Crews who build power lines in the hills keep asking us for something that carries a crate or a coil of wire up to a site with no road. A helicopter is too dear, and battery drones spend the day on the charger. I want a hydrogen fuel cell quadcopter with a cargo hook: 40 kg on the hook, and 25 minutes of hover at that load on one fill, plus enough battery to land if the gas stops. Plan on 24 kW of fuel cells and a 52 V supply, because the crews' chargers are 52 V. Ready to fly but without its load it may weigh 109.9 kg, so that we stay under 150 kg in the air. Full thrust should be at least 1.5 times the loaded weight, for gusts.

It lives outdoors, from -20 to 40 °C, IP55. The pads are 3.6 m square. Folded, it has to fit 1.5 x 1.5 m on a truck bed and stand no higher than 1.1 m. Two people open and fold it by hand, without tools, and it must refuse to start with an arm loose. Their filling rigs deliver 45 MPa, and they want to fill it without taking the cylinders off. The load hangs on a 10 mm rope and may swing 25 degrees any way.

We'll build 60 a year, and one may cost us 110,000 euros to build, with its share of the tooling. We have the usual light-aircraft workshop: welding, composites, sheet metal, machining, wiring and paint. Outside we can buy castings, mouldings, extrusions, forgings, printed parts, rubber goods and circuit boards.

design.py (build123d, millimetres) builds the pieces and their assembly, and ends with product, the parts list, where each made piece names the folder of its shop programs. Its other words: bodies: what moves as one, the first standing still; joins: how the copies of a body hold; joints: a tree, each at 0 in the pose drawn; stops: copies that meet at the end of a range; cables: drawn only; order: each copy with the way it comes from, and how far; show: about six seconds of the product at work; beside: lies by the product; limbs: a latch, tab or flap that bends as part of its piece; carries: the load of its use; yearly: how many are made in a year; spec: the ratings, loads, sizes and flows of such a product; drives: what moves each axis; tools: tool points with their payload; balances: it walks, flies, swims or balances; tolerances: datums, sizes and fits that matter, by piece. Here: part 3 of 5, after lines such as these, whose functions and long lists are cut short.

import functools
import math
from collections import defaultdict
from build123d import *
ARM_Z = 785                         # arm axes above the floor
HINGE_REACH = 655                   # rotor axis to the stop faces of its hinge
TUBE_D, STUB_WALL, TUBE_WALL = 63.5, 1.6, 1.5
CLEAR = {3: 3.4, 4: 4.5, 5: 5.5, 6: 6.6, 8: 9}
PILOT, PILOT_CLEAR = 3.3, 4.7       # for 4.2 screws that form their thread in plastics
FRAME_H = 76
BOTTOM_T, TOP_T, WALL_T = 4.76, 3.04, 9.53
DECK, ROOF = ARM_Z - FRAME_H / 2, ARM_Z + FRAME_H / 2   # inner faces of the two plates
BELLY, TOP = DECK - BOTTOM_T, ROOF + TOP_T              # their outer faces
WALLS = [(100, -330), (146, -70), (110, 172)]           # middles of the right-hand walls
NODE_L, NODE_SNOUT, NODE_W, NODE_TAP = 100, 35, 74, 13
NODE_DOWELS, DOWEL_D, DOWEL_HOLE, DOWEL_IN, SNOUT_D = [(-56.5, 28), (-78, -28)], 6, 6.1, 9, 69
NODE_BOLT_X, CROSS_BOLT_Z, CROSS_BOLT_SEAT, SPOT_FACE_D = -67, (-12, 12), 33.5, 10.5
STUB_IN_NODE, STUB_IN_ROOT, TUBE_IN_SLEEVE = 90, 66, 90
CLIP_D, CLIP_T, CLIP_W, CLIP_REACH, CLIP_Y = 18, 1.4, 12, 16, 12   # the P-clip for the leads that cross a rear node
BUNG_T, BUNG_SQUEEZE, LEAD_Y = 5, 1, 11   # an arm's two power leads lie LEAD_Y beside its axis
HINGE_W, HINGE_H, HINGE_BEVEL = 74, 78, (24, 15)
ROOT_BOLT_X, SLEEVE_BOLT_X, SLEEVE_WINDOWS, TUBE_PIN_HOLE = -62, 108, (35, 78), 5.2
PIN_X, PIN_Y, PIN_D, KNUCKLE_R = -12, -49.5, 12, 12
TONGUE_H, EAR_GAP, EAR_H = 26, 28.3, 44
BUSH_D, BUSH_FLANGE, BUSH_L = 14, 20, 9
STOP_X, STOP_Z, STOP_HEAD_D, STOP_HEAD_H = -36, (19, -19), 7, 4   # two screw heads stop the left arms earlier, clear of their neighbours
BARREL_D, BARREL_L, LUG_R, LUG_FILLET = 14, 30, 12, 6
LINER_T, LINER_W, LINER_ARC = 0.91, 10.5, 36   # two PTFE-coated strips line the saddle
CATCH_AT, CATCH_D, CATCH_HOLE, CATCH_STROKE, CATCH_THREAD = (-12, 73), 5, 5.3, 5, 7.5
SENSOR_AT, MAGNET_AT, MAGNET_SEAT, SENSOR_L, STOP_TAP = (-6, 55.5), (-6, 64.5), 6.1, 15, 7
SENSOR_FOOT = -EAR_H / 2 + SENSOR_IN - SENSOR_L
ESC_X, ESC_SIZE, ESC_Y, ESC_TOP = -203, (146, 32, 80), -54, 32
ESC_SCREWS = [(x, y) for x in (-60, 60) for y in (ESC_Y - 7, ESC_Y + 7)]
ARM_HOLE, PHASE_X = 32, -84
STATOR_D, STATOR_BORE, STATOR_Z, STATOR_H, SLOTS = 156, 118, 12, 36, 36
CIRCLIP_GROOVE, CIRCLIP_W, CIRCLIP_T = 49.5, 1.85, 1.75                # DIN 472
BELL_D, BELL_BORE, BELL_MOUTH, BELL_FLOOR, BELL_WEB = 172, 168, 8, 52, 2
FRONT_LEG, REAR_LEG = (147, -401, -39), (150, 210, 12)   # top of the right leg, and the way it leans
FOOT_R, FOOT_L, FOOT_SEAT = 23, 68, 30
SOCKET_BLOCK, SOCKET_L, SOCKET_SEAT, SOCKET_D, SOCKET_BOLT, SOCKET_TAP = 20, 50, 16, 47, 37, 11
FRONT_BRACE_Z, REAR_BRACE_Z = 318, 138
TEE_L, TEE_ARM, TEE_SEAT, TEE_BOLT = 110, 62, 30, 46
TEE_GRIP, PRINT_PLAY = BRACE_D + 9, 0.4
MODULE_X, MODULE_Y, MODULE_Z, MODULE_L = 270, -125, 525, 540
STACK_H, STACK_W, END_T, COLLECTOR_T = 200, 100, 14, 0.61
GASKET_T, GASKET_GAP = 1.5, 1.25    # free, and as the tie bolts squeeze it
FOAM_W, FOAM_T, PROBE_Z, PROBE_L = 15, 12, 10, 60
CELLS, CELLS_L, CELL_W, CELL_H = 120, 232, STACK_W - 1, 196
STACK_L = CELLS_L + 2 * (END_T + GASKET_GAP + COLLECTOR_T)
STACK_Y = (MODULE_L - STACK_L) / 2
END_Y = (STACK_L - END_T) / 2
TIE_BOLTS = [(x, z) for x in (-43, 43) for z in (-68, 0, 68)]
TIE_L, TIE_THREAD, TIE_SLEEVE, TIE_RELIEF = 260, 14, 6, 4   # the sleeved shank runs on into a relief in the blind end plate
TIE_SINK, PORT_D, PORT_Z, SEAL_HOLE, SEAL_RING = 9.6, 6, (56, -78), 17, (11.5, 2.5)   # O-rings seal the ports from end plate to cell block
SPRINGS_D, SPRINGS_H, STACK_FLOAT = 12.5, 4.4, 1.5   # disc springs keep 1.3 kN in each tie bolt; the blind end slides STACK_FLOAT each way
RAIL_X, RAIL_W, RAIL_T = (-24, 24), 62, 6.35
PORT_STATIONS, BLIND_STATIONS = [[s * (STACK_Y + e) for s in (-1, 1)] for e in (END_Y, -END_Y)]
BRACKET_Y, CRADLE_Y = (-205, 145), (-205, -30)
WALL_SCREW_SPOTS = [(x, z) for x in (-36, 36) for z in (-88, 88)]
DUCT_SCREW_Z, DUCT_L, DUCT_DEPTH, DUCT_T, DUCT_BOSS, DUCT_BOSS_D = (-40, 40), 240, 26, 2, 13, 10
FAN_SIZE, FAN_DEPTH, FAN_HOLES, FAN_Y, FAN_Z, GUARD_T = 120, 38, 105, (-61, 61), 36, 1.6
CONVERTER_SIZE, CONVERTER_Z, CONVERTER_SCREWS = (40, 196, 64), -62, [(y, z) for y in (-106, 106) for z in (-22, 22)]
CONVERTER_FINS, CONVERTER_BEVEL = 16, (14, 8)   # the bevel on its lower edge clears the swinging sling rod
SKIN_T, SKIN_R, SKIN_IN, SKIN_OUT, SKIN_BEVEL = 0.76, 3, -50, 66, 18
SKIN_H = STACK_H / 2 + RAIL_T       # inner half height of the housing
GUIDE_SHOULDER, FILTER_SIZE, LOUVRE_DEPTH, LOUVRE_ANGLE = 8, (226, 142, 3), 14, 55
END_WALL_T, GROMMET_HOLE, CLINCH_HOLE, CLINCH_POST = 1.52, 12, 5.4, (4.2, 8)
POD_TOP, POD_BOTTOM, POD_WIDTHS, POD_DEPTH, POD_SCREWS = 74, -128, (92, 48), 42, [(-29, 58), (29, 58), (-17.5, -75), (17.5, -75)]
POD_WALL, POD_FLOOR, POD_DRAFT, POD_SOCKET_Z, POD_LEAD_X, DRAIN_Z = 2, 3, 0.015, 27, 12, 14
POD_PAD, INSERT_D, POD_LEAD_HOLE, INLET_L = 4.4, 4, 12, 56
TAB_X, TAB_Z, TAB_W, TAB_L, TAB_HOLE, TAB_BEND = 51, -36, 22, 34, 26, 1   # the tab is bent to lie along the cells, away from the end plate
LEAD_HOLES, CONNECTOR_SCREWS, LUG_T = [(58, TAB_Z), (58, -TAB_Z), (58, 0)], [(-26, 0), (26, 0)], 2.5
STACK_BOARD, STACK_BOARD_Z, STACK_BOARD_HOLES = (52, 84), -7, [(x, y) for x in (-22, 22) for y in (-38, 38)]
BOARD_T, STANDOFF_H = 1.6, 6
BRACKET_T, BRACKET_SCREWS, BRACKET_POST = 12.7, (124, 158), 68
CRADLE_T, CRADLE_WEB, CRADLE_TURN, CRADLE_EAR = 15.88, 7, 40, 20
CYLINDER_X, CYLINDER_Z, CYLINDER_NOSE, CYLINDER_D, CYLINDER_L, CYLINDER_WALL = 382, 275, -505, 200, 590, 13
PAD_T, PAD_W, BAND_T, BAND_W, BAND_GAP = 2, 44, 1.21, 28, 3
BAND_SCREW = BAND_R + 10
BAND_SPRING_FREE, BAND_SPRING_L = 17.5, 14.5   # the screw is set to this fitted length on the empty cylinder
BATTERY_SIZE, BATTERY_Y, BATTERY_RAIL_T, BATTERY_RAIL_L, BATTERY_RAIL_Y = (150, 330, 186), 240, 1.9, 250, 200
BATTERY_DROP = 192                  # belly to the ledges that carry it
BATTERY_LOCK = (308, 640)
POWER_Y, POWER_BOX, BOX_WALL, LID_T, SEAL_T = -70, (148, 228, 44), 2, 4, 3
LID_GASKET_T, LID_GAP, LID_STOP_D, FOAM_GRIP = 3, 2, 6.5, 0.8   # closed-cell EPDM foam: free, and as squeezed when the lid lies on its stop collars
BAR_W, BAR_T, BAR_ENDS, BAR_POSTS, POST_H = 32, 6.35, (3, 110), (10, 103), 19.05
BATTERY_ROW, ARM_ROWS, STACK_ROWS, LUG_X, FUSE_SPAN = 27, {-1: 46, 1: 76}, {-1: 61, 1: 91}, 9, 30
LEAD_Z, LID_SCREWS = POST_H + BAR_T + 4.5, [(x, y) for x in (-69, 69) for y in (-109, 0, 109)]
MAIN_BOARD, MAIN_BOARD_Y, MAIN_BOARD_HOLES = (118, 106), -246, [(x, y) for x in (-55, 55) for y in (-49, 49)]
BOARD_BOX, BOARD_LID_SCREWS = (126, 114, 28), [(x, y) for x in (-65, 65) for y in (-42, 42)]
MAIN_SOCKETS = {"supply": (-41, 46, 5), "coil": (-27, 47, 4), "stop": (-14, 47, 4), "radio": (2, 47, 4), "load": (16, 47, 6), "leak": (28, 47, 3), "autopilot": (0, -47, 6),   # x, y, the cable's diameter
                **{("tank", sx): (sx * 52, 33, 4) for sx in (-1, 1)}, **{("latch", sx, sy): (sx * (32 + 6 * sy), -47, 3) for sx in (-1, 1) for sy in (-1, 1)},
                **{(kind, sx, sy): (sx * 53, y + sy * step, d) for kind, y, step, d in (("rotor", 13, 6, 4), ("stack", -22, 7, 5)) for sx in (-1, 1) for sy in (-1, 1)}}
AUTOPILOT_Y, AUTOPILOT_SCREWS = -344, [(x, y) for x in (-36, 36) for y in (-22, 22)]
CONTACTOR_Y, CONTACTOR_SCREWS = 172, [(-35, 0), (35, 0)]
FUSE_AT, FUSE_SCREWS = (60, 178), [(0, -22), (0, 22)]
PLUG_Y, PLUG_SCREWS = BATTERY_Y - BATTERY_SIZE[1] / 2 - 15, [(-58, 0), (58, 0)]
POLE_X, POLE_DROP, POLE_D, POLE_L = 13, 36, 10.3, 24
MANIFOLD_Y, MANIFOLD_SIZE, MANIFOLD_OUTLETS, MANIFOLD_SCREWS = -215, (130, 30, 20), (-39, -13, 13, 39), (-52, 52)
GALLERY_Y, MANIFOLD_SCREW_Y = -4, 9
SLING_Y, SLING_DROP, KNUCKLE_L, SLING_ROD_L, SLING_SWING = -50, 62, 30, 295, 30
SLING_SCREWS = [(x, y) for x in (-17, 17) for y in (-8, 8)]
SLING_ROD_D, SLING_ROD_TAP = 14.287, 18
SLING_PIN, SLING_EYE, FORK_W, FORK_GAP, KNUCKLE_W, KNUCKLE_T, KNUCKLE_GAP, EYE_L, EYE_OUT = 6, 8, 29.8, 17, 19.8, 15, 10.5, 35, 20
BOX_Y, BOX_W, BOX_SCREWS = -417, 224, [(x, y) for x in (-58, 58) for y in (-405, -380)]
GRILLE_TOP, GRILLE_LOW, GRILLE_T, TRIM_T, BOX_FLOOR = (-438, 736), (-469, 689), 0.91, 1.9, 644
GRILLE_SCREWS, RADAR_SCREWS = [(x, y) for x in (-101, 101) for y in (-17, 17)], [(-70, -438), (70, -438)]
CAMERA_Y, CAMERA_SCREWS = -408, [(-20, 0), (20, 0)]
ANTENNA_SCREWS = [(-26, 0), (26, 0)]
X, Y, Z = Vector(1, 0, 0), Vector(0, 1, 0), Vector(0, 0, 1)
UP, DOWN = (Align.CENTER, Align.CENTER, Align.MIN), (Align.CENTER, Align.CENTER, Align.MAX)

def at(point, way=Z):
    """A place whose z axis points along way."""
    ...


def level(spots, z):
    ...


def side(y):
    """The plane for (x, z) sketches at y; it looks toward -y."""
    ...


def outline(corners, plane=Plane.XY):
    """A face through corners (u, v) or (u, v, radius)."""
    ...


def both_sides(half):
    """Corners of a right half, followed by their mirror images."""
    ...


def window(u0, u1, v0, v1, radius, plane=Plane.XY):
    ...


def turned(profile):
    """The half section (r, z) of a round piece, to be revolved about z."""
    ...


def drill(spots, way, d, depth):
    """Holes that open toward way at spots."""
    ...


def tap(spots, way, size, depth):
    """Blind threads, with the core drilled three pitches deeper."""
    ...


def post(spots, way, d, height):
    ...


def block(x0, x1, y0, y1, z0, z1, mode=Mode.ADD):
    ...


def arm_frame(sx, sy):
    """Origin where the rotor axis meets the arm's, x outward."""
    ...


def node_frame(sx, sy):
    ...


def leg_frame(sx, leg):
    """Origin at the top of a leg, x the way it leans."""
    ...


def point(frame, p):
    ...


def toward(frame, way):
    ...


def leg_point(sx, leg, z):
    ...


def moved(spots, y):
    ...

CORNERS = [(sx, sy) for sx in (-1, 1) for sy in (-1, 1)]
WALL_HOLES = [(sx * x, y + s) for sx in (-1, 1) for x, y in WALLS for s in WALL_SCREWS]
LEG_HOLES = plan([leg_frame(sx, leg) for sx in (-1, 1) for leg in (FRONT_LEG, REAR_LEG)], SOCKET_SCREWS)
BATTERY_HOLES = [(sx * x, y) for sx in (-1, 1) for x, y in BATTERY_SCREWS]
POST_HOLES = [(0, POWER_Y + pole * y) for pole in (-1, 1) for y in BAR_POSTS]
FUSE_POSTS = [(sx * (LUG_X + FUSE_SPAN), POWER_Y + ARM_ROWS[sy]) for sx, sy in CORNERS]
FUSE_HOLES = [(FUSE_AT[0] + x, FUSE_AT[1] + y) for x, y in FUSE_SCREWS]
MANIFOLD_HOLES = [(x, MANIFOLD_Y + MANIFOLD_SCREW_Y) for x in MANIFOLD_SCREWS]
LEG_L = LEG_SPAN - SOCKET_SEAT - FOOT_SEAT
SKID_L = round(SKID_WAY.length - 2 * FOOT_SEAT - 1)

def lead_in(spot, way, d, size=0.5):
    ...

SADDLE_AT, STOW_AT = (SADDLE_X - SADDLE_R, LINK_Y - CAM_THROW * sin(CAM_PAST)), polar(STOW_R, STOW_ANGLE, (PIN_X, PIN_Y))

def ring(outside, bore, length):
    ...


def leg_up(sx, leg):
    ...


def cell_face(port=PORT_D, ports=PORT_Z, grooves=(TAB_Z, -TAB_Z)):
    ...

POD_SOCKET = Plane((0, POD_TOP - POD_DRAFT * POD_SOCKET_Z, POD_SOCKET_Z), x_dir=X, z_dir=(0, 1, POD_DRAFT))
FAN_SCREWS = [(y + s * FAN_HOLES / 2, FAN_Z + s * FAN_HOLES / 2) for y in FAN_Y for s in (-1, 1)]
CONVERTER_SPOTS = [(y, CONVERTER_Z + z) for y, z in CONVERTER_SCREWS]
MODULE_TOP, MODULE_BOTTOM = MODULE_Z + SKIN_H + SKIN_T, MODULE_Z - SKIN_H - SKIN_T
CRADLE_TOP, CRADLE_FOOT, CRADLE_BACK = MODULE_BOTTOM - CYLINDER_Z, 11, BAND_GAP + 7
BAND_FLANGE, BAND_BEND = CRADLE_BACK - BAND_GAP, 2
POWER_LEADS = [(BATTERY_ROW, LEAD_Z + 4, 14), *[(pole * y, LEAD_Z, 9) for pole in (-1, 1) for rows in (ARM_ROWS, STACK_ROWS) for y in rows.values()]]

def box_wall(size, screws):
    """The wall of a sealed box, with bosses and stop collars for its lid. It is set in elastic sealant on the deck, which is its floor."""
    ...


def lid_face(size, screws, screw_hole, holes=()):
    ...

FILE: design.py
def make_power_seal():  # grips the leads where they leave the power box
    with BuildPart() as seal:
        extrude(window(-100, 100, LEAD_Z - 20, POWER_BOX[2], 3), SEAL_T)
        for y, z, d in POWER_LEADS:
            drill([(y, z, SEAL_T)], Z, d - 0.3, SEAL_T)
    return seal.part


def make_board_box():
    with BuildPart() as box:
        box_wall(BOARD_BOX, BOARD_LID_SCREWS)
    return box.part


def make_board_seal():  # gasket and cable entry in one: each cable passes it straight over its socket
    with BuildPart() as seal:
        extrude(lid_face(BOARD_BOX, BOARD_LID_SCREWS, LID_STOP_D - FOAM_GRIP, [(x, y, d - FOAM_GRIP) for x, y, d in MAIN_SOCKETS.values()]), LID_GASKET_T)
    return seal.part


LID_HOLES = [(x, y, d + 1) for x, y, d in MAIN_SOCKETS.values()]


def make_board_lid():
    w, l = BOARD_BOX[0] / 2, BOARD_BOX[1] / 2
    with BuildPart() as lid:
        extrude(lid_face(BOARD_BOX, BOARD_LID_SCREWS, PILOT_CLEAR, LID_HOLES), LID_T)
        fillet([e for e in lid.edges().filter_by(Axis.Z) if abs(abs(e.center().X) - w) < 0.01 and abs(e.center().Y) < l - 5], 2)  # the roots of the ears
    return lid.part


def bare_board(size, holes):
    with BuildPart() as board:
        extrude(window(-size[0] / 2, size[0] / 2, -size[1] / 2, size[1] / 2, 2), BOARD_T)
        drill(level(holes, BOARD_T), Z, 3.2, BOARD_T)
    return board.part


def make_stack_controller_board():
    return bare_board(STACK_BOARD, STACK_BOARD_HOLES)


def make_distribution_board():
    return bare_board(MAIN_BOARD, MAIN_BOARD_HOLES)


GRILLE_UP = Vector(0, GRILLE_TOP[0] - GRILLE_LOW[0], GRILLE_TOP[1] - GRILLE_LOW[1]).normalized()
GRILLE_PLANE = Plane((0, (GRILLE_TOP[0] + GRILLE_LOW[0]) / 2, (GRILLE_TOP[1] + GRILLE_LOW[1]) / 2), x_dir=X, z_dir=X.cross(GRILLE_UP))


def make_front_box():
    """Houses radio and height radar; open at the back, and behind the grille."""
    w, (ty, tz), (ly, lz) = BOX_W / 2, GRILLE_TOP, GRILLE_LOW
    with BuildPart() as box:
        extrude(outline([(BOX_Y, tz), (ty, tz), (ly, lz), (ly + 5, BOX_FLOOR, 6), (BOX_Y, BOX_FLOOR)], Plane.YZ), w, both=True)
        fillet([e for f in box.faces().filter_by(Axis.X) for e in f.edges() if e.center().Y < BOX_Y - 1], 3)
        extrude(outline([(BOX_Y + 1, tz - 3), (ty + 2, tz - 3), (ly + 3, lz - 1), (ly + 7.5, BOX_FLOOR + 3), (BOX_Y + 1, BOX_FLOOR + 3)], Plane.YZ), w - 16, both=True, mode=Mode.SUBTRACT)
        extrude(window(-92, 92, -19, 20, 3, GRILLE_PLANE), -6, mode=Mode.SUBTRACT)
        drill([GRILLE_PLANE.from_local_coords((x, y, 0)) for x, y in GRILLE_SCREWS], GRILLE_PLANE.z_dir, PILOT, 12)
        for x in (-42, 42):  # two ribs under the grille
            extrude(outline([(ly - 3, lz - 3), (ly + 2, BOX_FLOOR + 4), (ly + 6, BOX_FLOOR + 4), (ly + 2, lz - 3)], Plane.YZ.offset(x)), 2.5, both=True)
        drill([(x, ly + 1, BOX_FLOOR + 24) for x in (-88, -74, -60, -24, -8, 8, 24, 60, 74, 88)], -Y, 4, 10)  # vents
        extrude(window(-70, 70, BOX_Y - 7, -370, 5, Plane.XY.offset(tz - 1)), BELLY - tz + 1)
        drill(level(BOX_SCREWS, BELLY), Z, CLEAR[4], 10)
        drill(level(RADAR_SCREWS, BOX_FLOOR), -Z, CLEAR[4], 3)
    return box.part


def make_front_grille():
    with BuildPart() as grille:
        with BuildSketch():
            RectangleRounded(214, 52, 3)
            with GridLocations(13, 6.5, 14, 6):
                Circle(1.75, mode=Mode.SUBTRACT)
            with Locations(*GRILLE_SCREWS):
                Circle(PILOT_CLEAR / 2, mode=Mode.SUBTRACT)
        extrude(amount=GRILLE_T)
    return grille.part


def make_grille_trim():
    with BuildPart() as trim:
        extrude(outline(both_sides([(108, -27, 3), (108, 26, 3), (94, 26, 1), (94, -21, 2)])), TRIM_T)
        drill(level(GRILLE_SCREWS, TRIM_T), Z, PILOT_CLEAR, TRIM_T)
    return trim.part


# ================================================================ sling
def make_sling_fork():
    with BuildPart() as fork:
        extrude(outline(both_sides([(11, -SLING_DROP - 11, 9), (11, -30, 12), (25, -18, 4), (25, 0)]), side(0)), FORK_W / 2, both=True)
        block(-30, 30, -FORK_GAP / 2, FORK_GAP / 2, -100, -SLING_DROP + 20, Mode.SUBTRACT)
        drill([(0, FORK_W, -SLING_DROP)], Y, SLING_PIN, 2 * FORK_W)
        tap(level(SLING_SCREWS, 0), Z, 6, 11)
    return fork.part


def make_sling_knuckle():
    """Swings about y in the fork, and carries the eye bolt, which swings about x.."""
    w, t = KNUCKLE_W / 2, KNUCKLE_T / 2
    with BuildPart() as knuckle:
        extrude(outline(both_sides([(w, -KNUCKLE_L - 10), (w, w, w - 0.5)]), side(0)), t, both=True)
        block(-KNUCKLE_GAP / 2, KNUCKLE_GAP / 2, -t, t, -KNUCKLE_L - 10, 12 - KNUCKLE_L, Mode.SUBTRACT)
        drill([(0, t, 0)], Y, SLING_EYE, 2 * t)
        drill([(w, 0, -KNUCKLE_L)], X, SLING_PIN, 2 * w)
    return knuckle.part


def make_sling_rod():
    with BuildPart() as rod:
        Cylinder(SLING_ROD_D / 2, SLING_ROD_L, align=DOWN)
        tap([(0, 0, 0)], Z, 8, SLING_ROD_TAP)
        tap([(0, 0, -SLING_ROD_L)], -Z, 8, SLING_ROD_TAP)
    return rod.part


# ================================================================ bought parts, modelled simply
HEADS = {"ISO4762": {4: (7, 4, 3), 5: (8.5, 5, 4), 6: (10, 6, 5), 8: (13, 8, 6)}, "ISO7380": {3: (5.7, 1.65, 2), 4: (7.6, 2.2, 2.5), 5: (9.5, 2.75, 3), 6: (10.5, 3.3, 4), 8: (14, 4.4, 5)}}


def hexagon(across_flats, z0, z1, mode=Mode.ADD):
    with BuildSketch(Plane.XY.offset(z0)) as sketch:
        RegularPolygon(across_flats / 2, 6, major_radius=False)
    extrude(sketch.sketch, z1 - z0, mode=mode)


def make_screw(standard, d, length):
    r = d / 2
    with BuildPart() as screw:
        if standard == "TAPPING":
            revolve(turned([(0, -length), (0.4, -length), (r, 3.4 - length), (r, 0), (4, 0), (4, 2), (2.6, 3.5), (0, 3.5)]))
            for size in ((4, 1, 2), (1, 4, 2)):
                with Locations((0, 0, 3.5)):
                    Box(*size, align=DOWN, mode=Mode.SUBTRACT)
        elif standard == "ISO10642":
            revolve(turned([(0, -length), (r, -length), (r, -0.62 * d), (1.12 * d, 0), (0, 0)]))
            hexagon(2.5, -1.5, 0, Mode.SUBTRACT)
        else:
            head, high, key = HEADS[standard][d]
            crown = [(head / 2, high)] if standard == "ISO4762" else [(head / 2, high * 0.2), (head * 0.42, high * 0.62), (key * 0.62, high)]
            revolve(turned([(0, -length), (r - 0.1 * d, -length), (r, 0.1 * d - length), (r, 0), (head / 2, 0), *crown, (0, high)]))
            hexagon(key, high * 0.45, high, Mode.SUBTRACT)
    return screw.part


def make_nut(d, across_flats, high, collar=0.0):
    with BuildPart() as nut:
        hexagon(across_flats, 0, high)
        revolve(turned([(0, 0), (across_flats / 2, 0), (across_flats * 0.6, across_flats * 0.07), (across_flats * 0.6, high), (0, high)]), mode=Mode.INTERSECT)
        if collar:
            post([(0, 0, high)], Z, across_flats * 0.9, collar)
        Hole(d / 2)
    return nut.part


def revolved(*profile):
    with BuildPart() as part:
        revolve(turned(list(profile)))
    return part.part


def make_hinge_bush():
    return revolved((PIN_D / 2, 1), (BUSH_FLANGE / 2, 1), (BUSH_FLANGE / 2, 0), (BUSH_D / 2, 0), (BUSH_D / 2, 1 - BUSH_L), (PIN_D / 2, 1 - BUSH_L))


def make_clinch_nut():
    return revolved((2, 2), (3.95, 2), (3.95, 0), (CLINCH_HOLE / 2, 0), (CLINCH_HOLE / 2, -0.9), (2, -0.9))


def make_lead_grommet():
    r, t = GROMMET_HOLE / 2, 0.8
    return revolved((4, t + 2, 0.4), (7.5, t + 2, 0.8), (7.5, t, 0.8), (r, t), (r, -t), (7.5, -t, 0.8), (7.5, -t - 2, 0.8), (4, -t - 2, 0.4))


def make_plunger_body():
    """An indexing plunger; z = 0 bears on the work, and the knob lies toward +z."""
    with BuildPart() as body:
        hexagon(12, 0, 4)
        post([(0, 0, -CATCH_THREAD + 0.8)], Z, 10, CATCH_THREAD + 10.2)
        drill([(0, 0, 11)], Z, CATCH_D + 0.1, 20)
        drill([(0, 0, 3 + CATCH_STROKE)], Z, 7.2, 2 + CATCH_STROKE)
    return body.part


def make_plunger_pin():
    r, tip = CATCH_D / 2, 0.8 - CATCH_THREAD - CATCH_STROKE
    return revolved((0, tip), (r - 0.6, tip), (r, tip + 0.6), (r, 1), (3.5, 1), (3.5, 3), (r, 3), (r, 11.5), (6, 11.5), (10.5, 16), (10.5, 20, 2), (0, 21))


def make_lug(palm, thickness, hole, barrel, length):
    """A crimped tube lug that lies on z = 0; its lead leaves toward +x."""
    with BuildPart() as lug:
        extrude(window(-palm / 2, palm / 2 + 6, -palm / 2, palm / 2, palm / 4), thickness)
        post([(palm / 2 + 3, 0, barrel / 2)], X, barrel, length)
        drill([(0, 0, thickness)], Z, hole, thickness)
    return lug.part


def make_arm_fuse():
    with BuildPart() as fuse:
        extrude(window(-5.5, FUSE_SPAN + 5.5, -6, 6, 2), 1)
        block(7.5, FUSE_SPAN - 7.5, -6, 6, 0, 8)
        drill([(x, 0, 1) for x in (0, FUSE_SPAN)], Z, 6.2, 1)
    return fuse.part


def make_hose_elbow():
    """Swivels on its stud, so that the hose leaves toward +y."""
    with BuildPart() as elbow:
        revolve(turned([(0, -6), (5, -6), (5, 0), (5.5, 0), (5.5, 18, 2), (0, 18)]))
        hexagon(13, 0, 5)
        post([(0, 0, 12)], Y, 10, 18)
        drill([(0, 0, -6)], -Z, 4, 19)
        drill([(0, 18, 12)], Y, 4, 18)
    return elbow.part


def make_filter_mat():
    with BuildPart() as mat:
        Box(*FILTER_SIZE, align=UP)
    return mat.part


def make_tube_grommet():
    """As it lies on an arm tube, whose axis is x."""
    def shell(inner, outer):
        with BuildSketch(Plane.YZ) as section:
            Circle(outer)
            Circle(inner, mode=Mode.SUBTRACT)
        return section.sketch
    r = TUBE_D / 2
    with BuildPart() as wall:
        extrude(shell(r - TUBE_WALL, r), r, both=True)
        drill([(0, -TUBE_D, 0)], -Y, ARM_HOLE, TUBE_D)
    with BuildPart() as grommet:
        extrude(shell(r - TUBE_WALL - 2, r + 2), r, both=True)
        with Locations(at((0, 0, 0), -Y)):
            Cylinder(ARM_HOLE / 2 + 3, TUBE_D, align=UP, mode=Mode.INTERSECT)
        add(wall.part, mode=Mode.SUBTRACT)
        drill([(0, -TUBE_D, 0)], -Y, ARM_HOLE - 4, TUBE_D)
    return grommet.part


def make_cable_clip():
    r = CLIP_D / 2 + CLIP_T
    with BuildPart() as clip:
        with BuildSketch(side(0)):
            Rectangle(CLIP_REACH + 6, 2 * CLIP_T, align=Align.MIN)
            with Locations((0, r)):
                Circle(r)
                Circle(CLIP_D / 2, mode=Mode.SUBTRACT)
        extrude(amount=CLIP_W / 2, both=True)
        drill([(CLIP_REACH, 0, 2 * CLIP_T)], Z, 5.3, 2 * CLIP_T)
    return clip.part


def make_foam_strip():
    """Keeps the cooling air from passing the cells by; the housing squeezes it by 30 %."""
    with BuildPart() as strip:
        Box(FOAM_W, CELLS_L, FOAM_T, align=DOWN)
    return strip.part


def make_pin_clip():
    with BuildPart() as clip:
        add(ring(20, 10, 1.2))
        block(0, 11, -4.2, 4.2, 0, 1.2, Mode.SUBTRACT)
    return clip.part


def make_bearing_circlip():
    with BuildPart() as clip:
        with BuildSketch():
            Circle(CIRCLIP_GROOVE / 2)
            with Locations((0, -0.9)):
                Circle(CIRCLIP_GROOVE / 2 - 3.5, mode=Mode.SUBTRACT)
            with Locations((-6.2, -20), (6.2, -20)):
                Circle(2.6)
                Circle(1.25, mode=Mode.SUBTRACT)
            Rectangle(7.3, 30, align=(Align.CENTER, Align.MAX), mode=Mode.SUBTRACT)
        extrude(amount=CIRCLIP_T)
    return clip.part


def make_motor_stator():
    with BuildPart() as stator:
        with BuildSketch(Plane.XY.offset(STATOR_Z)):
            Circle(STATOR_D / 2)
            Circle(STATOR_BORE / 2, mode=Mode.SUBTRACT)
            with PolarLocations(STATOR_D / 2, SLOTS, 180 / SLOTS):
                Rectangle(5, 2.5, mode=Mode.SUBTRACT)
        extrude(amount=STATOR_H)
        with BuildSketch(Plane.XY.offset(STATOR_Z - 3)):  # the coils' end turns
            with PolarLocations(69, SLOTS):
                Rectangle(12, 9.5)
        extrude(amount=STATOR_H + 6)
    return stator.part


def make_magnet_ring():
    with BuildPart() as rotor:
        with BuildSketch(Plane.XY.offset(STATOR_Z)):
            Circle(BELL_BORE / 2 - 0.03)
            Circle(STATOR_D / 2 + 0.7, mode=Mode.SUBTRACT)
            with PolarLocations(STATOR_D / 2 + 0.7, 42):
                Rectangle(5.6, 2, mode=Mode.SUBTRACT)
        extrude(amount=STATOR_H)
    return rotor.part


def make_speed_controller():
    l, w, h = ESC_SIZE
    with BuildPart() as case:
        extrude(outline([(-l / 2, 0), (-l / 2, -h, 8), (l / 2, -h, 12), (l / 2, 0)], side(0)), w / 2, both=True)
        chamfer(case.faces().sort_by(Axis.Y)[0].edges(), 3)
        extrude(window(-42, -8, -h + 6, -8, 3, side(-w / 2)), 2.5)
        block(-l / 2 + 3, l / 2 - 3, -w / 2 - 1, -w / 2 + 1, -16, -12)
        extrude(window(-11, 11, -h + 12, -14, 4, Plane.YZ.offset(l / 2)), 9)
        drill([(x, y - ESC_Y, 0) for x, y in ESC_SCREWS], Z, 4, 9)
    return case.part


def make_service_plug():
    """The controller's yellow programming plug."""
    with BuildPart() as plug:
        extrude(window(-38, -12, 6 - ESC_SIZE[2], 38 - ESC_SIZE[2], 4, side(-ESC_SIZE[1] / 2 - 2.5)), 11)
        fillet(plug.faces().sort_by(Axis.Y)[0].edges(), 2)
    return plug.part


def cased_unit(size, radius, screws=(), hole=0.0, flange=None):
    """A small bought unit standing on z = 0; flange: the size of its foot, with holes for screws."""
    with BuildPart() as unit:
        extrude(window(-size[0] / 2, size[0] / 2, -size[1] / 2, size[1] / 2, radius), size[2])
        if flange:
            extrude(window(-flange[0] / 2, flange[0] / 2, -flange[1] / 2, flange[1] / 2, 3), flange[2])
        if screws:
            drill(level(screws, 0), -Z, hole, flange[2] if flange else min(size[2], 10))
    return unit.part


def make_cell_block():
    """The cells with their bipolar plates."""
    with BuildPart() as cells:
        extrude(cell_face(), CELLS_L)
        for x in (-CELL_W / 2, CELL_W / 2):
            with Locations(*[(x, y, (k + 0.5) * CELLS_L / 10) for y in (-34, 34) for k in range(10)]):
                Box(4, 54, 16, mode=Mode.SUBTRACT)
        drill([(CELL_W / 2, PROBE_Z, CELLS_L / 2)], X, 1.6, CELL_W)  # an air channel of the middle cell takes the thermistor
    return cells.part


def make_fan():
    with BuildPart() as fan:
        with BuildSketch():
            RectangleRounded(FAN_SIZE, FAN_SIZE, 6)
            Circle(FAN_SIZE / 2 - 3, mode=Mode.SUBTRACT)
            Circle(26)
            with GridLocations(FAN_HOLES, FAN_HOLES, 2, 2):
                Circle(2.25, mode=Mode.SUBTRACT)
        extrude(amount=FAN_DEPTH)
        with Locations((0, 0, FAN_DEPTH)):
            for turn in (45, 135):
                Box(FAN_SIZE - 4, 4, 3, rotation=(0, 0, turn), align=DOWN)
        with Locations((0, 0, 17)), PolarLocations(39, 7):
            Box(32, 34, 1.5, rotation=(45, 0, 0))
    return fan.part


def make_fan_guard():
    with BuildPart() as guard:
        with BuildSketch():
            for r in range(56, 0, -8):
                Circle(r + GUARD_T / 2)
                Circle(r - GUARD_T / 2, mode=Mode.SUBTRACT)
            for turn in (45, 135):
                Rectangle(FAN_HOLES * math.sqrt(2), 2 * GUARD_T, rotation=turn)
            with GridLocations(FAN_HOLES, FAN_HOLES, 2, 2):
                Circle(PILOT_CLEAR / 2 + GUARD_T)
                Circle(PILOT_CLEAR / 2, mode=Mode.SUBTRACT)
        extrude(amount=GUARD_T)
    return guard.part


def make_converter():
    h, l, w = CONVERTER_SIZE
    with BuildPart() as converter:
        add(cased_unit((l, w, h), 4, CONVERTER_SCREWS, PILOT_CLEAR, (l + 34, w, 3)))
        with Locations((0, -6, 0)), GridLocations(8, 0, 24, 1):
            Box(5.6, w, CONVERTER_FINS, align=UP, mode=Mode.SUBTRACT)
        extrude(outline([(-w / 2, h), (-w / 2, h - CONVERTER_BEVEL[1]), (CONVERTER_BEVEL[0] - w / 2, h)], Plane.YZ), l, both=True, mode=Mode.SUBTRACT)
    return converter.part


def make_valve(d, length, inlet=False):
    with BuildPart() as valve:
        revolve(turned([(0, -8), (5, -8), (5, 0), (8, 0), (8, 10), (d / 2, 10), (d / 2, length, 3), (0, length)]))
        hexagon(17, 0, 10)
        drill([(0, 0, -8)], -Z, 4, 20)
        if inlet:
            drill([(0, 0, length)], Z, 10, 8)
    return valve.part


def make_hose_fitting():
    with BuildPart() as fitting:
        revolve(turned([(0, -6), (5, -6), (5, 0), (5.5, 0), (5.5, 16), (0, 16)]))
        hexagon(13, 0, 5)
        drill([(0, 0, 16)], Z, 4, 22)
    return fitting.part


def make_hydrogen_cylinder():
    """Nose at z = 0, neck up; fluted guard rings lie against the two band pads, and keep it from sliding."""
    r, bore = CYLINDER_D / 2, CYLINDER_D / 2 - CYLINDER_WALL
    with BuildPart() as bottle:
        for radius, mode in ((r, Mode.ADD), (bore, Mode.SUBTRACT)):
            with BuildSketch(Plane.XZ):
                with Locations((0, CYLINDER_L / 2)):
                    SlotCenterToCenter(CYLINDER_L - 2 * r, 2 * radius, rotation=90)
                split(bisect_by=Plane.YZ)
            revolve(mode=mode)
        front, rear = [MODULE_Y + y - CYLINDER_NOSE + s * PAD_W / 2 for y, s in zip(CRADLE_Y, (-1, 1))]
        for z0, z1 in ((r - 12, r + 2), (r + 6, front), (rear, rear + 30), (CYLINDER_L - r - 34, CYLINDER_L - r + 12)):
            revolve(turned([(r - 4, z0), (r + 4, z0, 1.5), (r + 4, z1, 1.5), (r - 4, z1)]))
        with Locations((0, 0, r + 12)), PolarLocations(r + 4, 18):
            Box(3, 5, front - r - 18, align=UP, mode=Mode.SUBTRACT)
        post([(0, 0, CYLINDER_L - 6)], Z, 40, 26)
        drill([(0, 0, CYLINDER_L + 20)], Z, 18, 40)  # M18 x 1.5 neck
    return bottle.part


def make_regulator():
    with BuildPart() as regulator:
        revolve(turned([(0, -22), (9, -22), (9, 0), (14, 0), (14, 12), (23, 12), (23, 56, 3), (16, 56), (16, 72, 3), (0, 72)]))
        hexagon(32, 0, 12)
        post([(0, 0, 34)], X, 26, 38)   # gauge
        post([(0, 0, 34)], -X, 16, 40)  # fill port
        post([(0, 0, 34)], Y, 12, 34)   # outlet
        post([(0, 0, 34)], -Y, 28, 58)  # shut-off solenoid and pressure transducer
    return regulator.part


def make_battery():
    w, l, h = BATTERY_SIZE
    with BuildPart() as battery:
        Box(w, l, h, align=UP)
        fillet(battery.edges(), 6)
        extrude(window(-50, 50, l / 2 - 5, l / 2 + 30, 10, Plane.XY.offset(h / 2)), 16)
        extrude(window(-38, 38, l / 2, l / 2 + 19, 5, Plane.XY.offset(h / 2)), 16, mode=Mode.SUBTRACT)
        for way in (X, -X):
            drill([(way.X * w / 2, BATTERY_LOCK[0] - BATTERY_Y, BATTERY_LOCK[1] - BELLY + BATTERY_DROP)], way, 6, 14)
        drill([(x, -l / 2, BATTERY_DROP - POLE_DROP) for x in (-POLE_X, POLE_X)], -Y, POLE_D, POLE_L + 2)
        for x in (-POLE_X, POLE_X):
            lead_in((x, -l / 2, BATTERY_DROP - POLE_DROP), -Y, POLE_D, 3)
    return battery.part


def make_contactor():
    with BuildPart() as contactor:
        add(cased_unit((52, 52, 52), 24, CONTACTOR_SCREWS, CLEAR[5], (84, 22, 4)))
        extrude(window(-26, 26, -24, 16, 8, Plane.XY.offset(48)), 22)  # the boot over its two terminals
    return contactor.part


def make_camera():
    with BuildPart() as camera:
        add(cased_unit((28, 20, 26), 3, CAMERA_SCREWS, CLEAR[3], (50, 16, 4)))
        post([(0, -10, 14)], -Y, 18, 10)
    return camera.part


def make_antenna():
    with BuildPart() as antenna:
        revolve(turned([(0, 0), (42, 0), (42, 7, 2), (36, 9), (35, 7.5), (34, 9), (0, 10)]))
        drill(level(ANTENNA_SCREWS, 0), -Z, 4, 7)
    return antenna.part


def make_standoff(across_flats, high, d, stud, depth):
    with BuildPart() as standoff:
        hexagon(across_flats, 0, high)
        post([(0, 0, 0)], -Z, d, stud)
        drill([(0, 0, high)], Z, d, depth)
    return standoff.part


def make_shoulder_screw(length):
    with BuildPart() as pin:  # ISO 7379
        revolve(turned([(0, -9.5), (2.5, -9.5), (2.5, 0), (SLING_PIN / 2 - 0.02, 0), (SLING_PIN / 2 - 0.02, length), (5, length), (5, length + 4.5), (0, length + 4.5)]))
        hexagon(3, length + 2, length + 4.5, Mode.SUBTRACT)
    return pin.part


def make_disc_springs():
    """Three nested pairs in series, as squeezed."""
    r, bore, h = SPRINGS_D / 2, TIE_SLEEVE / 2 + 0.1, SPRINGS_H / 3
    return revolved((bore, 0.1), (r - 1, 0), (r, 0), (r, 2 * h - 0.2), (r - 2, 2 * h - 0.1), (r - 2, 2 * h), (r, 2 * h + 0.1), (r, 3 * h - 0.1), (bore + 1.2, 3 * h), (bore, 3 * h))


def make_o_ring(bore, cord):
    with BuildPart() as seal:
        Torus((bore + cord) / 2, cord / 2)
    return seal.part


def make_tie_bolt():
    with BuildPart() as bolt:
        add(make_screw("ISO4762", 5, TIE_L))
        post([(0, 0, 0)], -Z, TIE_SLEEVE, TIE_L - TIE_THREAD)
    return bolt.part


def make_eye_bolt():
    with BuildPart() as bolt:  # DIN 444
        post([(-4.5, 0, 0)], X, 18, 9)
        post([(0, 0, 0)], -Z, 8, EYE_L)
        drill([(5, 0, 0)], X, SLING_EYE, 10)
    return bolt.part


def make_swivel():
    with BuildPart() as swivel:
        revolve(turned([(0, 15), (4, 15), (4, 0), (15, 0), (15, -18), (22, -18), (31, -30, 6), (31, -102, 6), (17, -114), (17, -128), (0, -128)]))
        with Locations((0, 0, -140)):
            Torus(14, 5, rotation=(90, 0, 0))
        post([(10, 0, -121)], X, 11, 16)
    return swivel.part


def make_hook():
    """A steel snap hook lying on z = 0, its gate shut."""
    with BuildPart() as hook:
        extrude(outline([(-58, 52, 16), (-12, -96, 18), (78, 22, 20), (30, 82, 18)]), 14)
        extrude(outline([(-41, 42, 6), (-7, -64, 6), (58, 22, 8), (24, 63, 8)]), 14, mode=Mode.SUBTRACT)
        fillet(hook.edges().filter_by(Plane.XY), 4)
        post([(-44, 40, 7)], (66, -68, 0), 9, 100)
    return hook.part


# ================================================================ where each copy sits, in the order of assembly
PLACES, BODIES, JOINS, ORDER = defaultdict(list), defaultdict(list, frame=[]), [], []
HERE = Location()
SCREWS = {"Cap screw": "ISO4762", "Button screw": "ISO7380", "Countersunk screw": "ISO10642"}
SPRING_WASHERS = {"Spring washer M5": (11, 5.3, 1.2), "Spring washer M6": (14, 6.4, 1.5), "Spring washer M8": (18, 8.4, 2)}   # DIN 6796, drawn flat
LOCKED, PATCHED = " with thread lock", " with nylon patch"   # where no lock nut follows; the patch up to M4, near plastics that thread lock would crack


def screw_size(piece):
    """Standard, diameter and length, from a screw's name."""
    kind, _, size = piece.removesuffix(LOCKED).removesuffix(PATCHED).rpartition(" ")
    return SCREWS.get(kind, "TAPPING"), *map(float, size.lstrip("M").split("x"))


def copy_of(piece, place, body="frame"):
    PLACES[piece].append(place)
    name = f"{piece}-{len(PLACES[piece])}"
    if body != "frame":
        BODIES[body].append(name)
    return name


def step(steps, names, way=None, travel=0):
    steps.append({"put": names, **({"from": [round(v, 6) for v in way], "travel": travel} if way else {})})


def fit(steps, piece, place, way=None, travel=0, body="frame"):
    """Places one copy, which comes from way."""
    name = copy_of(piece, place, body)
    step(steps, [name], way, travel)
    return name


def fasten(steps, piece, frame, spots, way, body="frame", travel=None):
    """Screws or nuts that bear at spots of frame, and come from way."""
    names = [copy_of(piece, frame * at(p, way), body) for p in spots]
    step(steps, names, toward(frame, tuple(way)), travel or screw_size(piece)[2] + 2)
    return names


def group(steps, name, inner, way, travel):
    steps.append({"group": name, "steps": inner})
    step(steps, ["@" + name], way, travel)


def join(how, piece, *others):
    JOINS.extend([piece, other, how] for other in others)


def frame_of(origin, x_way, z_way):
    return Location(Plane(Vector(origin), x_dir=Vector(x_way), z_dir=Vector(z_way)))


def cross_bolts(steps, frame, x, body="frame"):
    fasten(steps, "Cap screw M5x70" + LOCKED, frame, [(x, -CROSS_BOLT_SEAT, z) for z in CROSS_BOLT_Z], -Y, body)


def through_bolt(steps, piece, spot, way, grip):
    fasten(steps, piece, HERE, [spot + way * grip / 2], way)
    fasten(steps, "Lock nut M5", HERE, [spot - way * grip / 2], -way, travel=12)


def mount_board(steps, piece, place, holes):
    fit(steps, piece, place, toward(place, Z), 20)
    fasten(steps, "Button screw M3x5" + PATCHED, place, level(holes, BOARD_T), Z)


def close_box(gasket, lid, rim, screws):
    fit(ORDER, gasket, rim, Z, 20)
    fit(ORDER, lid, rim * Pos(0, 0, LID_GAP), Z, 20)
    fasten(ORDER, "Tapping screw 4.2x19", rim, level(screws, LID_GAP + LID_T), Z)

def bolt_lugs(piece, spots, z, thickness, screw, turn=None):
    """Lugs or fuses that point away from the middle, each under a screw with its spring washer."""
    step(ORDER, [copy_of(piece, Location((x, y, z), (0, 0, 90 - 90 * math.copysign(1, turn or x)))) for x, y in spots], Z, 20)
    washer = f"Spring washer M{screw_size(screw)[1]:g}"
    fasten(ORDER, washer, HERE, level(spots, z + thickness), Z, travel=10)
    fasten(ORDER, screw, HERE, level(spots, z + thickness + SPRING_WASHERS[washer][2]), Z)


def build_power_box(deck):
    under, top = DECK + POST_H, DECK + POST_H + BAR_T
    fasten(ORDER, "Bus insulator", HERE, level(POST_HOLES, DECK), Z, travel=10)
    fasten(ORDER, "Fuse insulator", HERE, level(FUSE_POSTS, DECK), Z, travel=10)
    for turn in (0, 180):
        fit(ORDER, "Bus bar", Location((0, POWER_Y, under), (0, 0, turn)), Z, 20)
    fasten(ORDER, "Button screw M5x12" + LOCKED, HERE, level(POST_HOLES, top), Z)
    box = fit(ORDER, "Power box", Pos(0, POWER_Y, DECK), Z, 60)
    join("glue", box, deck, *[fit(ORDER, "Power seal", frame_of((sx * POWER_BOX[0] / 2, POWER_Y, DECK), Y * sx, X * sx), X * sx, 10) for sx in (-1, 1)])

    def spots(pole, rows):
        return [(sx * LUG_X, POWER_Y + pole * rows[sy]) for sx, sy in CORNERS]
    screw = "Button screw M6x10" + LOCKED
    bolt_lugs("Arm fuse", spots(1, ARM_ROWS), top, 1, screw)
    bolt_lugs("Lug 25", FUSE_POSTS, top + 1, LUG_T, "Button screw M5x12" + LOCKED)
    bolt_lugs("Lug 25", spots(-1, ARM_ROWS), top, LUG_T, screw)
    bolt_lugs("Lug 25", spots(1, STACK_ROWS) + spots(-1, STACK_ROWS), top, LUG_T, screw)
    for pole in (-1, 1):
        bolt_lugs("Lug 70", [(0, POWER_Y + pole * BATTERY_ROW)], top, 4, "Button screw M8x12" + LOCKED, pole)
    close_box("Power gasket", "Power lid", Pos(0, POWER_Y, DECK + POWER_BOX[2]), LID_SCREWS)


def build_centre():
    deck = fit(ORDER, "Bottom plate", Pos(0, 0, BELLY))
    fit(ORDER, "Sling fork", Pos(0, SLING_Y, BELLY), -Z, 20)
    fasten(ORDER, "Cap screw M6x14" + LOCKED, HERE, level(moved(SLING_SCREWS, SLING_Y), DECK), Z)
    step(ORDER, [copy_of("Battery socket", frame_of((0, PLUG_Y, BELLY), X, -Z)),
                 *[copy_of("Battery contact", at((x, BATTERY_Y - BATTERY_SIZE[1] / 2, BELLY - POLE_DROP), Y)) for x in (-POLE_X, POLE_X)]], -Z, 20)
    fasten(ORDER, "Button screw M5x12" + LOCKED, HERE, level(moved(PLUG_SCREWS, PLUG_Y), DECK), Z)
    manifold = Pos(0, MANIFOLD_Y, BELLY)
    fit(ORDER, "Gas manifold", manifold, -Z, 20)
    fasten(ORDER, "Button screw M5x25" + LOCKED, HERE, level(MANIFOLD_HOLES, BELLY - MANIFOLD_SIZE[2]), -Z)
    fasten(ORDER, "Hose fitting", manifold, [(x, GALLERY_Y, -MANIFOLD_SIZE[2]) for x in MANIFOLD_OUTLETS], -Z, travel=10)
    for way in (X, -X):
        fasten(ORDER, "Hose fitting", manifold, [(way.X * MANIFOLD_SIZE[0] / 2, GALLERY_Y, -MANIFOLD_SIZE[2] / 2)], way, travel=10)
    for sx in (-1, 1):
        for x, y in WALLS:
            fit(ORDER, "Frame wall", frame_of((sx * x - WALL_T / 2, y, ARM_Z), Y, X), Z, 20)
    fasten(ORDER, "Button screw M5x16" + LOCKED, HERE, level(WALL_HOLES, BELLY), -Z)
    for sx in (-1, 1):
        fit(ORDER, "Battery rail", Location((0, BATTERY_RAIL_Y, BELLY), (0, 0, 90 - 90 * sx)), -Z, 20)
    fasten(ORDER, "Button screw M5x8" + LOCKED, HERE, level(BATTERY_HOLES, BELLY - BATTERY_RAIL_T), -Z)
    build_power_box(deck)
    fasten(ORDER, "Board standoff", HERE, level(moved(MAIN_BOARD_HOLES, MAIN_BOARD_Y), DECK), Z, travel=10)
    mount_board(ORDER, "Distribution board", Pos(0, MAIN_BOARD_Y, DECK + STANDOFF_H), MAIN_BOARD_HOLES)
    join("glue", deck, fit(ORDER, "Board box", Pos(0, MAIN_BOARD_Y, DECK), Z, 40))
    close_box("Board seal", "Board lid", Pos(0, MAIN_BOARD_Y, DECK + BOARD_BOX[2]), BOARD_LID_SCREWS)
    fit(ORDER, "Lead fuse", Pos(*FUSE_AT, DECK), Z, 20)
    fasten(ORDER, "Button screw M3x8" + PATCHED, HERE, level(FUSE_HOLES, DECK + 3), Z)
    for piece, y, screw, spots, foot_t in (("Flight controller", AUTOPILOT_Y, "Button screw M4x8" + PATCHED, AUTOPILOT_SCREWS, 3), ("Main contactor", CONTACTOR_Y, "Button screw M5x10" + LOCKED, CONTACTOR_SCREWS, 4),
                                           ("Camera", CAMERA_Y, "Button screw M3x8" + PATCHED, CAMERA_SCREWS, 4)):
        fit(ORDER, piece, Pos(0, y, DECK), Z, 20)
        fasten(ORDER, screw, HERE, level(moved(spots, y), DECK + foot_t), Z)


def build_gear():
    gear, tees = [], {}
    for sx in (-1, 1):
        half, front, rear = [], leg_point(sx, FRONT_LEG, FOOT_R), leg_point(sx, REAR_LEG, FOOT_R)
        along = (rear - front).normalized()
        skid = fit(half, "Skid", frame_of((front + rear - along * SKID_L) / 2, along, Z))
        for end, leg, corner, way, z in (("Front", FRONT_LEG, front, along, FRONT_BRACE_Z), ("Rear", REAR_LEG, rear, -along, REAR_BRACE_Z)):
            top, up = leg_frame(sx, leg), leg_up(sx, leg)
            across, square = toward(top, Y), (X * -sx).cross(up).normalized()
            shoe = fit(half, f"{end} foot", frame_of(corner, way, way.cross(up)), -way, 60)
            strut = fit(half, "Leg", frame_of(top.position - up * SOCKET_SEAT, -up, across.cross(up)), up, 60)
            tees[end, sx] = fit(half, f"{end} tee", frame_of(leg_point(sx, leg, z), X * -sx, square), up, LEG_L), square
            socket = fit(half, "Leg socket", top, up, 50)
            through_bolt(half, "Button screw M5x55", top.position - up * SOCKET_BOLT, across, SOCKET_D - 2)
            join("glue", strut, shoe, socket, tees[end, sx][0])
            join("glue", skid, shoe)
        if sx < 0:
            gear += half
            braces = [fit(gear, f"{end} brace", frame_of(leg_point(sx, leg, z) + X * (TEE_SEAT + 0.5), X, X.cross(tees[end, sx][1])), X, 60)
                      for end, leg, z in (("Front", FRONT_LEG, FRONT_BRACE_Z), ("Rear", REAR_LEG, REAR_BRACE_Z))]
        else:
            group(gear, "right gear half", half, X, 60)
    for brace, (end, leg, z) in zip(braces, (("Front", FRONT_LEG, FRONT_BRACE_Z), ("Rear", REAR_LEG, REAR_BRACE_Z))):
        for sx in (-1, 1):
            name, square = tees[end, sx]
            join("glue", brace, name)
            through_bolt(gear, "Button screw M5x50", leg_point(sx, leg, z) - X * sx * TEE_BOLT, square * math.copysign(1, -square.Y), TEE_GRIP)
    group(ORDER, "landing gear", gear, -Z, 300)
    fasten(ORDER, "Cap screw M6x14" + LOCKED, HERE, level(LEG_HOLES, DECK), Z)


ARMS = {"rear right": (1, 1), "rear left": (-1, 1), "front left": (-1, -1), "front right": (1, -1)}   # in the order in which they fold
HINGES = {tag: arm_frame(*corner) * Pos(-HINGE_REACH, 0, 0) for tag, corner in ARMS.items()}
STRAPPED = ("front left", "front right")   # the rear blades are tied with woven straps from the kit
NAMES = defaultdict(dict)   # the copies that joints and drives speak of, arm by arm


def build_stub(tag):
    steps, mouth, hinge, rear = [], node_frame(*ARMS[tag]), HINGES[tag], ARMS[tag][1] > 0
    out = toward(hinge, X)
    node = fit(steps, "Arm node", mouth)
    pipe = fit(steps, "Rear stub" if rear else "Front stub", mouth * Pos(-STUB_IN_NODE, 0, 0), out, 100)
    root = NAMES[tag]["root"] = fit(steps, "Hinge root", hinge, out, 80)
    join("glue", pipe, node, root)
    cross_bolts(steps, mouth, NODE_BOLT_X)
    cross_bolts(steps, hinge, ROOT_BOLT_X)
    join("press", node, fit(steps, "Cable bung", mouth * frame_of((1 - NODE_L, 0, 0), -Z, X), -out, 12))
    join("press", root, fit(steps, "Cable bung", hinge * frame_of((-0.5 - BUNG_T, 0, 0), -Z, X), out, 12))
    for way in (Z, -Z):
        join("press", root, *fasten(steps, "Hinge bush", hinge, [(PIN_X, PIN_Y, way.Z * TONGUE_H / 2)], way, travel=12))
        join("press", node, *fasten(steps, "Dowel", mouth, level(NODE_DOWELS, way.Z * (FRAME_H / 2 - DOWEL_IN)), way, travel=12))
    for z in (-BARREL_L / 2, BARREL_L / 2 - LINER_W):
        join("glue", root, fit(steps, "Saddle liner", hinge * Pos(*SADDLE_AT, z), -out, 4))
    NAMES[tag]["stop"] = fasten(steps, "Cap screw M4x6" + PATCHED, hinge, [(STOP_X, -HINGE_W / 2, z) for z in STOP_Z], -Y)[0] if ARMS[tag][0] < 0 else root
    join("glue", root, fit(steps, "Latch sensor", hinge * Pos(*SENSOR_AT, SENSOR_FOOT), -Z, 20))
    group(ORDER, f"{tag} stub", steps, Z, 100)


def build_stack(steps, module, way):
    """One stack, with its ports toward way along the module."""
    inner, middle = [], module * Pos(0, way.Y * STACK_Y, 0)
    out = toward(module, way)

    def layer(reach, facing=way):
        return middle * frame_of(way * reach, Z.cross(facing), facing)

    def o_rings(reach):
        step(inner, [copy_of("Port O-ring", layer(reach) * Pos(0, z, 0)) for z in PORT_Z], out, 10)

    def collector(facing):
        """With its terminal, which looks toward facing; both lugs point to the port end."""
        place, aside = middle * frame_of(facing * -CELLS_L / 2, X, facing), []
        face = point(place, (TAB_X + COLLECTOR_T, TAB_Z, TAB_HOLE))
        plate = fit(aside, "Current collector", place)
        fit(aside, "Lug 16", frame_of(face, out, toward(module, X)), toward(module, X), 12)
        fasten(aside, "Button screw M5x10", place, [(TAB_X + COLLECTOR_T + LUG_T, TAB_Z, TAB_HOLE)], X)
        fasten(aside, "Lock nut M5", place, [(TAB_X, TAB_Z, TAB_HOLE)], -X, travel=12)
        blocks.append(fit(aside, "Terminal block", place, toward(module, -X), 12))
        join("glue", plate, blocks[-1])
        group(inner, f"collector {len(PLACES['Current collector'])}", aside, out, 50)
    blocks, gap = [], COLLECTOR_T + GASKET_GAP
    fit(inner, "Blind end plate", layer(END_T - STACK_L / 2, -way))
    fit(inner, "Stack gasket", layer(CELLS_L / -2 - COLLECTOR_T - GASKET_T), out, 20)
    collector(way)
    o_rings(-(CELLS_L + gap) / 2)
    cells = fit(inner, "Cell block", middle * frame_of(Y * CELLS_L / 2, X, -Y), out, 50)  # its grooves look outboard
    collector(-way)
    fit(inner, "Stack gasket", layer(CELLS_L / 2 + COLLECTOR_T), out, 20)
    o_rings((CELLS_L + gap) / 2)
    fit(inner, "Port end plate", layer(STACK_L / 2 - END_T), out, 20)
    fasten(inner, "Disc springs", layer(STACK_L / 2), level(TIE_BOLTS, -TIE_SINK), Z, travel=12)
    fasten(inner, "Tie bolt", layer(STACK_L / 2), level(TIE_BOLTS, SPRINGS_H - TIE_SINK), Z, travel=STACK_L)
    fasten(inner, "Inlet valve", layer(STACK_L / 2), [(0, PORT_Z[0], 0)], Z, travel=12)
    fasten(inner, "Purge valve", layer(STACK_L / 2), [(0, PORT_Z[1], 0)], Z, travel=12)
    join("glue", cells, *blocks, *fasten(inner, "Stack thermistor", middle, [(CELL_W / 2, 0, PROBE_Z)], X, travel=PROBE_L))
    duct, inward = middle * frame_of((-STACK_W / 2, 0, 0), -Y, -X), toward(module, -X)
    fit(inner, "Fan duct", duct, inward, 20)
    fasten(inner, "Button screw M4x10" + PATCHED, duct, [(s * END_Y, z, 3) for s in (-1, 1) for z in DUCT_SCREW_Z], Z)
    for y in FAN_Y:
        fit(inner, "Stack fan", duct * Pos(y, FAN_Z, DUCT_DEPTH), inward, 20)
        outlet = duct * Pos(y, FAN_Z, DUCT_DEPTH + FAN_DEPTH)
        fit(inner, "Exhaust louvre" if outlet.position.Y > 0 else "Fan guard", outlet, inward, 20)
    fasten(inner, "Tapping screw 4.2x50", duct, level(FAN_SCREWS, DUCT_DEPTH + FAN_DEPTH + GUARD_T), Z)
    fit(inner, "Stack converter", duct * Pos(0, CONVERTER_Z, DUCT_DEPTH), inward, 20)
    fasten(inner, "Tapping screw 4.2x13", duct, level(CONVERTER_SPOTS, DUCT_DEPTH + 3), Z)
    for up in (Z, -Z):
        join("glue", cells, fit(inner, "Foam strip", middle * frame_of(X * (SKIN_IN + FOAM_W / 2) + up * SKIN_H, X, up), up, 20))
    group(steps, f"stack {len(PLACES['Cell block'])}", inner, Z, 30)


def module_frame(sx):
    return Location((sx * MODULE_X, MODULE_Y, MODULE_Z), (0, 0, 90 - 90 * sx))


def cradle_frame(sx, y):
    """Origin on the cylinder's axis, x outward, y up."""
    return frame_of((sx * CYLINDER_X, MODULE_Y + y, CYLINDER_Z), X * sx, -Y * sx)


def build_module(sx):
    steps, module, upright = [], module_frame(sx), Pos(sx * MODULE_X, MODULE_Y, MODULE_Z)
    fit(steps, "Stack rail", upright * Pos(0, 0, -SKIN_H))
    for way in (Y, -Y):
        build_stack(steps, module, way)
    fit(steps, "Stack rail", upright * Pos(0, 0, STACK_H / 2), Z, 20)
    skin = []
    housing = fit(skin, "Module housing", upright * Rot(0, 90 - 90 * sx, 0))
    join("glue", housing, *[fit(skin, "Filter mat", module * frame_of((SKIN_OUT, y, 0), Y, -X), X * -sx, 20) for y in (-STACK_Y, STACK_Y)])
    group(steps, f"housing {len(PLACES['Module housing'])}", skin, X * sx, 130)
    for way, spare in ((Z, CRADLE_Y[1]), (-Z, BRACKET_Y[1])):
        fasten(steps, "Button screw M5x16" + LOCKED, upright, [(x, y, way.Z * (SKIN_H + SKIN_T)) for x in RAIL_X for y in PORT_STATIONS], way)
        fasten(steps, "Slide washer", upright, [(x, y, way.Z * (SKIN_H + SKIN_T)) for x in RAIL_X for y in BLIND_STATIONS], way, travel=5)
        fasten(steps, "Slide screw", upright, [(x, y, way.Z * STACK_H / 2) for x in RAIL_X for y in BLIND_STATIONS], way, travel=20)
        fasten(steps, "Button screw M6x6" + LOCKED, upright, [(x, spare, way.Z * (SKIN_H + SKIN_T)) for x in RAIL_X], way)
    for way in (Y, -Y):
        out, end = toward(module, way), module * frame_of(way * MODULE_L / 2, Z.cross(way), way)
        inner, plane = [], module * frame_of(way * (MODULE_L + END_WALL_T) / 2, X, -Y)
        wall, posts = fit(inner, "Module end wall", plane * Pos(0, 0, -END_WALL_T / 2)), moved(STACK_BOARD_HOLES, STACK_BOARD_Z)
        join("press", wall, *fasten(inner, "Clinch nut", end, level(POD_SCREWS, 0), -Z, travel=10), *[fit(inner, "Clinch standoff", end * Pos(*p), -out, 12) for p in posts])
        fasten(inner, "Lead grommet", plane, level(LEAD_HOLES, 0), Z, travel=12)
        group(steps, f"end wall {len(PLACES['Module end wall'])}", inner, out, 70)
        fasten(steps, "Button screw M4x8" + PATCHED, end, level(WALL_SCREW_SPOTS, END_WALL_T), Z)
        mount_board(steps, "Stack controller board", end * Pos(0, STACK_BOARD_Z, CLINCH_POST[1]), STACK_BOARD_HOLES)
        pod = end * Pos(0, 0, END_WALL_T)
        socket, inner = pod * Location(POD_SOCKET), []
        join("press", fit(inner, "Valve pod", pod), *fasten(inner, "Brass insert", socket, level(CONNECTOR_SCREWS, 0), Z, travel=8))  # they are melted in
        fit(inner, "Module connector", socket, Z, 20)
        fasten(inner, "Button screw M3x6" + PATCHED, socket, level(CONNECTOR_SCREWS, 2), Z)
        group(steps, f"pod {len(PLACES['Valve pod'])}", inner, out, 70)  # the connector's lead is plugged into the board before the pod is shut
        fasten(steps, "Button screw M4x8" + PATCHED, pod, level(POD_SCREWS, POD_FLOOR), Z, travel=50)
        fit(steps, "Hose elbow", end * Pos(0, PORT_Z[0], INLET_L), out, 10)
    for y in BRACKET_Y:
        fit(steps, "Module bracket", frame_of((0, MODULE_Y + y + sx * BRACKET_T / 2, MODULE_TOP), X * sx, -Y * sx), Z, 20)
        fasten(steps, "Cap screw M6x75" + LOCKED, upright, [(x, y, SKIN_H + SKIN_T + BRACKET_POST) for x in RAIL_X], Z)
    for y in CRADLE_Y:
        NAMES[sx][y] = fit(steps, "Cylinder cradle", cradle_frame(sx, y) * Pos(0, 0, -CRADLE_T / 2), -Z, 20)
        inner, outer = [(sx * x, y, -SKIN_H - SKIN_T - CRADLE_FOOT) for x in RAIL_X]
        fasten(steps, "Cap screw M6x18" + LOCKED, upright, [inner], -Z, travel=260)
        steps.append({"put": [copy_of("Cap screw M6x18" + LOCKED, upright * at(outer, -Z))], "path": [[0, 0, -140], [sx * 260, 0, 0]]})  # through the cradle's ring
    group(ORDER, f"{'right' if sx > 0 else 'left'} module", steps, X * sx, 300)


def cylinder_frame(sx):
    return frame_of((sx * CYLINDER_X, CYLINDER_NOSE, CYLINDER_Z), X * sx, Y)


def build_cylinder(sx):
    steps, axis = [], cylinder_frame(sx)
    bottle = fit(steps, "Hydrogen cylinder", axis)
    fit(steps, "Cylinder regulator", frame_of(point(axis, (0, 0, CYLINDER_L + 20)), -X, Y), Y, 30)
    pads = []
    for y in CRADLE_Y:
        pads.append(copy_of("Band pad", cradle_frame(sx, y) * Pos(0, 0, -PAD_W / 2)))
        steps.append({"put": pads[-1:], "in_place": "wound"})
    away = toward(cradle_frame(sx, 0) * Rot(0, 0, CRADLE_TURN), -Y)
    group(ORDER, f"{'right' if sx > 0 else 'left'} cylinder", steps, away, 130)
    for y, pad in zip(CRADLE_Y, pads):
        strap = cradle_frame(sx, y) * Rot(0, 0, CRADLE_TURN)
        join("clamp", pad, bottle, fit(ORDER, "Cylinder band", strap, away, 120))
        seats = [(s * BAND_SCREW, BAND_FLANGE - BAND_T, 0) for s in (-1, 1)]
        fasten(ORDER, "Band spring", strap, seats, -Y, travel=12)
        fasten(ORDER, "Button screw M5x30" + LOCKED, strap * Pos(0, -BAND_SPRING_L), seats, -Y)
